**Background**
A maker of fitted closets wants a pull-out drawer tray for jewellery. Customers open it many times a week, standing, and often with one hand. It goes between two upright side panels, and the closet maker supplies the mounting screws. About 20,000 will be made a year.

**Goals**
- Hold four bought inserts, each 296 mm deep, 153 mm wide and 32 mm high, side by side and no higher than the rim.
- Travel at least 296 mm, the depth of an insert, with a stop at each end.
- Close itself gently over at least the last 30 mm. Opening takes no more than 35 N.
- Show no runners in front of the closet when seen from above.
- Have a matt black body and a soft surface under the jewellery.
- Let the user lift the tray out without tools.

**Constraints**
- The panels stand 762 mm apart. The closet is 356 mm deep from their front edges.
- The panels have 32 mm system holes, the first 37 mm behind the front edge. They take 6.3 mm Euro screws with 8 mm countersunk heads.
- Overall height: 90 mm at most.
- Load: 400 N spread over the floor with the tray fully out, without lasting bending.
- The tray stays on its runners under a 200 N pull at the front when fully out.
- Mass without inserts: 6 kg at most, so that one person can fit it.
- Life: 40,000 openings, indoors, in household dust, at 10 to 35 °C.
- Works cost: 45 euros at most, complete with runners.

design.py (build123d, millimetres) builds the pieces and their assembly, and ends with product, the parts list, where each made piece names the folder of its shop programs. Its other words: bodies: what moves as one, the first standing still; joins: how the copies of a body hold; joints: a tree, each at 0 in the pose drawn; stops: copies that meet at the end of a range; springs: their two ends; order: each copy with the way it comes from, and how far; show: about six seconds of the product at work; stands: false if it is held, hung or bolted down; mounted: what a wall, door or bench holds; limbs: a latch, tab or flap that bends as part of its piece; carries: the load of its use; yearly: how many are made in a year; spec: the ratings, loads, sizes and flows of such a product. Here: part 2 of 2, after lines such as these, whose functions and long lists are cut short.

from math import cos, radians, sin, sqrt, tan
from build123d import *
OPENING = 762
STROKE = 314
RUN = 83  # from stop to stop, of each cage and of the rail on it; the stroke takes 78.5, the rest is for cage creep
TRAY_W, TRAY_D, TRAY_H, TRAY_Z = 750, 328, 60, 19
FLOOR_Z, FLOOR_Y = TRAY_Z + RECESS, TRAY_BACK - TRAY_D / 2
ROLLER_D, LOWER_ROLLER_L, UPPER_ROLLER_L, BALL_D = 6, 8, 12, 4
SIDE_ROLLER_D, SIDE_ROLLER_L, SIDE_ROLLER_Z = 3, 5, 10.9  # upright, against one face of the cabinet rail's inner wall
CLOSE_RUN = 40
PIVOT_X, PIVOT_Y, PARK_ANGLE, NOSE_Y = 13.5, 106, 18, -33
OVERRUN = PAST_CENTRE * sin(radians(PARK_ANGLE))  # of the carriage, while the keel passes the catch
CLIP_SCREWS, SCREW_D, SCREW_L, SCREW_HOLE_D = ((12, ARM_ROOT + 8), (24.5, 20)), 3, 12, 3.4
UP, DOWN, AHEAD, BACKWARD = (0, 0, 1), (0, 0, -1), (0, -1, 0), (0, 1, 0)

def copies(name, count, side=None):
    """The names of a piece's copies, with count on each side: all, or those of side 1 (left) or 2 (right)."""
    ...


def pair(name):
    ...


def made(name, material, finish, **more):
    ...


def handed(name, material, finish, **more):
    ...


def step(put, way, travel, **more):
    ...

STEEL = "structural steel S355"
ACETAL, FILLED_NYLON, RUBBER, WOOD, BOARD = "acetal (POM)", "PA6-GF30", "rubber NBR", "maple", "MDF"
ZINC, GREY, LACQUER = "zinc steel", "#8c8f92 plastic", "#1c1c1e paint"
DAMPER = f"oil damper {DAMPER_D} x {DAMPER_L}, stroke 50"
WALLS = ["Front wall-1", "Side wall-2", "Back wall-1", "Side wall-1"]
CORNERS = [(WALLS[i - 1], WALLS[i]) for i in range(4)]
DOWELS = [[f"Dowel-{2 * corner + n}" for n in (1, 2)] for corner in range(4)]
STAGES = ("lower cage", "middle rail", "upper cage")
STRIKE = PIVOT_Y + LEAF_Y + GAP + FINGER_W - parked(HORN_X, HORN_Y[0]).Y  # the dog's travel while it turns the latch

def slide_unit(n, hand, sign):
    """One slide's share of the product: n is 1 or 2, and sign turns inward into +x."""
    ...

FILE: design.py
def pose(out, gripped):
    """All joints, with the tray so far out. Each cage goes half as far as the rail on it; both stages go alike"""
    share = (STROKE - out) / 4
    moves = dict.fromkeys(STAGES, share) | {"latch": PARK_ANGLE * gripped, "carriage": (CLOSE_RUN - out) * gripped}
    return {"tray": share} | {f"{hand} {name}": to for hand in ("Left", "Right") for name, to in moves.items()}


LEFT, RIGHT = slide_unit(1, "Left", 1), slide_unit(2, "Right", -1)

product = {
    "name": "Pull-out jewellery tray",
    "yearly": 20000,

    "pieces": {
        # The tray is lacquered once it is glued up, before the liner goes in; each piece lists the coat
        **made("Front wall", WOOD, LACQUER), **made("Back wall", WOOD, LACQUER), **made("Side wall", WOOD, LACQUER),
        **made("Floor", BOARD, LACQUER), **made("Liner", "fabric", "#060608 fabric"),  # velvet
        # The opening stops are struck after the cages are in; closing stops and gusset share that step
        **handed("cabinet rail", STEEL, ZINC, set=True), **handed("middle rail", STEEL, ZINC, set=True),
        **handed("drawer rail", STEEL, ZINC, set=True), **made("Hook", STEEL, ZINC), **made("Dog", STEEL, ZINC),
        **made("Lower cage", ACETAL, GREY), **made("Upper cage", ACETAL, GREY),
        **made("Guide roller", ACETAL, GREY), **made("Buffer", RUBBER, "black rubber"),
        **handed("housing", FILLED_NYLON, GREY, set=True), **handed("carriage", ACETAL, GREY), **handed("latch", ACETAL, GREY),
        **handed("clip", FILLED_NYLON, GREY), **made("Spring", "spring steel", "blackened steel"),
        "Damper tube": {"bought": DAMPER, "material": ACETAL, "finish": "#9a9ca0 plastic", "grams": 6},
        "Damper rod": {"bought": DAMPER, "material": "stainless steel 304", "finish": "blackened steel", "grams": 2},
        **{name: {"bought": f"hardened cylindrical roller {d} x {length}, DIN 5402",
                  "material": "bearing steel 100Cr6", "finish": "steel"}
           for name, d, length in (("Lower roller", ROLLER_D, LOWER_ROLLER_L), ("Upper roller", ROLLER_D, UPPER_ROLLER_L),
                                   ("Side roller", SIDE_ROLLER_D, SIDE_ROLLER_L))},
        "Ball": {"bought": f"BALL {BALL_D}"},
        "Dowel": {"bought": "beech dowel 5 x 20", "material": "beech", "finish": "beech"},
        "Clip screw": {"bought": f"WOOD {SCREW_D}x{SCREW_L}"}},
    "bodies": {
        "cabinet": pair("cabinet rail") + pair("housing") + copies("Damper tube", 1),
        # Hooks and clips fix the tray to the drawer rails; it lifts off when both levers are pressed
        "tray": ["Floor-1", "Liner-1", *WALLS, *copies("Dowel", 4), *pair("drawer rail"), *pair("clip"),
                 *copies("Hook", 1), *copies("Dog", 1), *copies("Clip screw", 2)],
        **LEFT["bodies"], **RIGHT["bodies"]},
    "joins": [
        *[[a, b, "glue"] for a, b in CORNERS],
        *[[dowel, name, "glue"] for dowels, corner in zip(DOWELS, CORNERS) for dowel in dowels for name in corner],
        *[["Floor-1", name, "glue"] for name in WALLS], ["Liner-1", "Floor-1", "glue"],
        *LEFT["joins"], *RIGHT["joins"]],
    "joints": [
        *LEFT["joints"], *RIGHT["joints"],
        {"name": "tray", "type": "slide", "on": "Left upper cage", "moves": "tray", "at": [0, FLOOR_Y, FLOOR_Z],
         "axis": BACKWARD, "range": [0, RUN]}],
    "stops": [
        *LEFT["stops"], *RIGHT["stops"],
        *[{"joint": "tray", "at": end, "between": ["Left drawer rail-1", buffer]}
          for end, buffer in ((0, "Buffer-2"), (RUN, "Buffer-1"))]],
    "springs": LEFT["springs"] + RIGHT["springs"],
    "limbs": LEFT["limbs"] + RIGHT["limbs"],
    "order": [
        *LEFT["order"], *RIGHT["order"],
        {"group": "back half", "steps": [
            {"put": ["Back wall-1"]}, step(DOWELS[2], [1, -1, 0], 20), step("Side wall-2", [1, -1, 0], 30)]},
        {"group": "tray", "steps": [
            {"put": ["Front wall-1"]}, step(DOWELS[0], [-1, 1, 0], 20), step("Side wall-1", [-1, 1, 0], 30),
            step("Floor-1", [1, 1, 0], 30), step(DOWELS[1] + DOWELS[3], [1, 1, 0], 20), step("@back half", [1, 1, 0], 30),
            step("Liner-1", UP, 40), step(pair("clip"), DOWN, 20), step(copies("Clip screw", 2), DOWN, 25)]},
        {"put": ["@Left slide"]}, step("@Right slide", UP, 60), {"put": ["@tray"], "path": [[0, -55, 0], [0, 0, 40]]}],
    "show": [
        {"move": pose(CLOSE_RUN + STRIKE, False), "seconds": 1.8},
        {"move": pose(CLOSE_RUN + OVERRUN, True), "seconds": 0.2},
        {"move": pose(0, True), "seconds": 1.5},
        {"move": pose(CLOSE_RUN + OVERRUN, True), "seconds": 0.6},
        {"move": pose(CLOSE_RUN + STRIKE, False), "seconds": 0.2},
        {"move": pose(STROKE, False), "seconds": 1.7}],
    "carries": [{"on": ["Liner-1"], "newtons": 400}],
    "stands": False,
    "mounted": pair("cabinet rail"),
    "spec": {"size": [OPENING, None, TRAY_Z + TRAY_H], "mates": [[rail, "holes 32"] for rail in pair("cabinet rail")],
             "loads": [{"on": "Front wall-1", "newtons": 200, "way": AHEAD}]},  # a hard pull against the opening stops
}
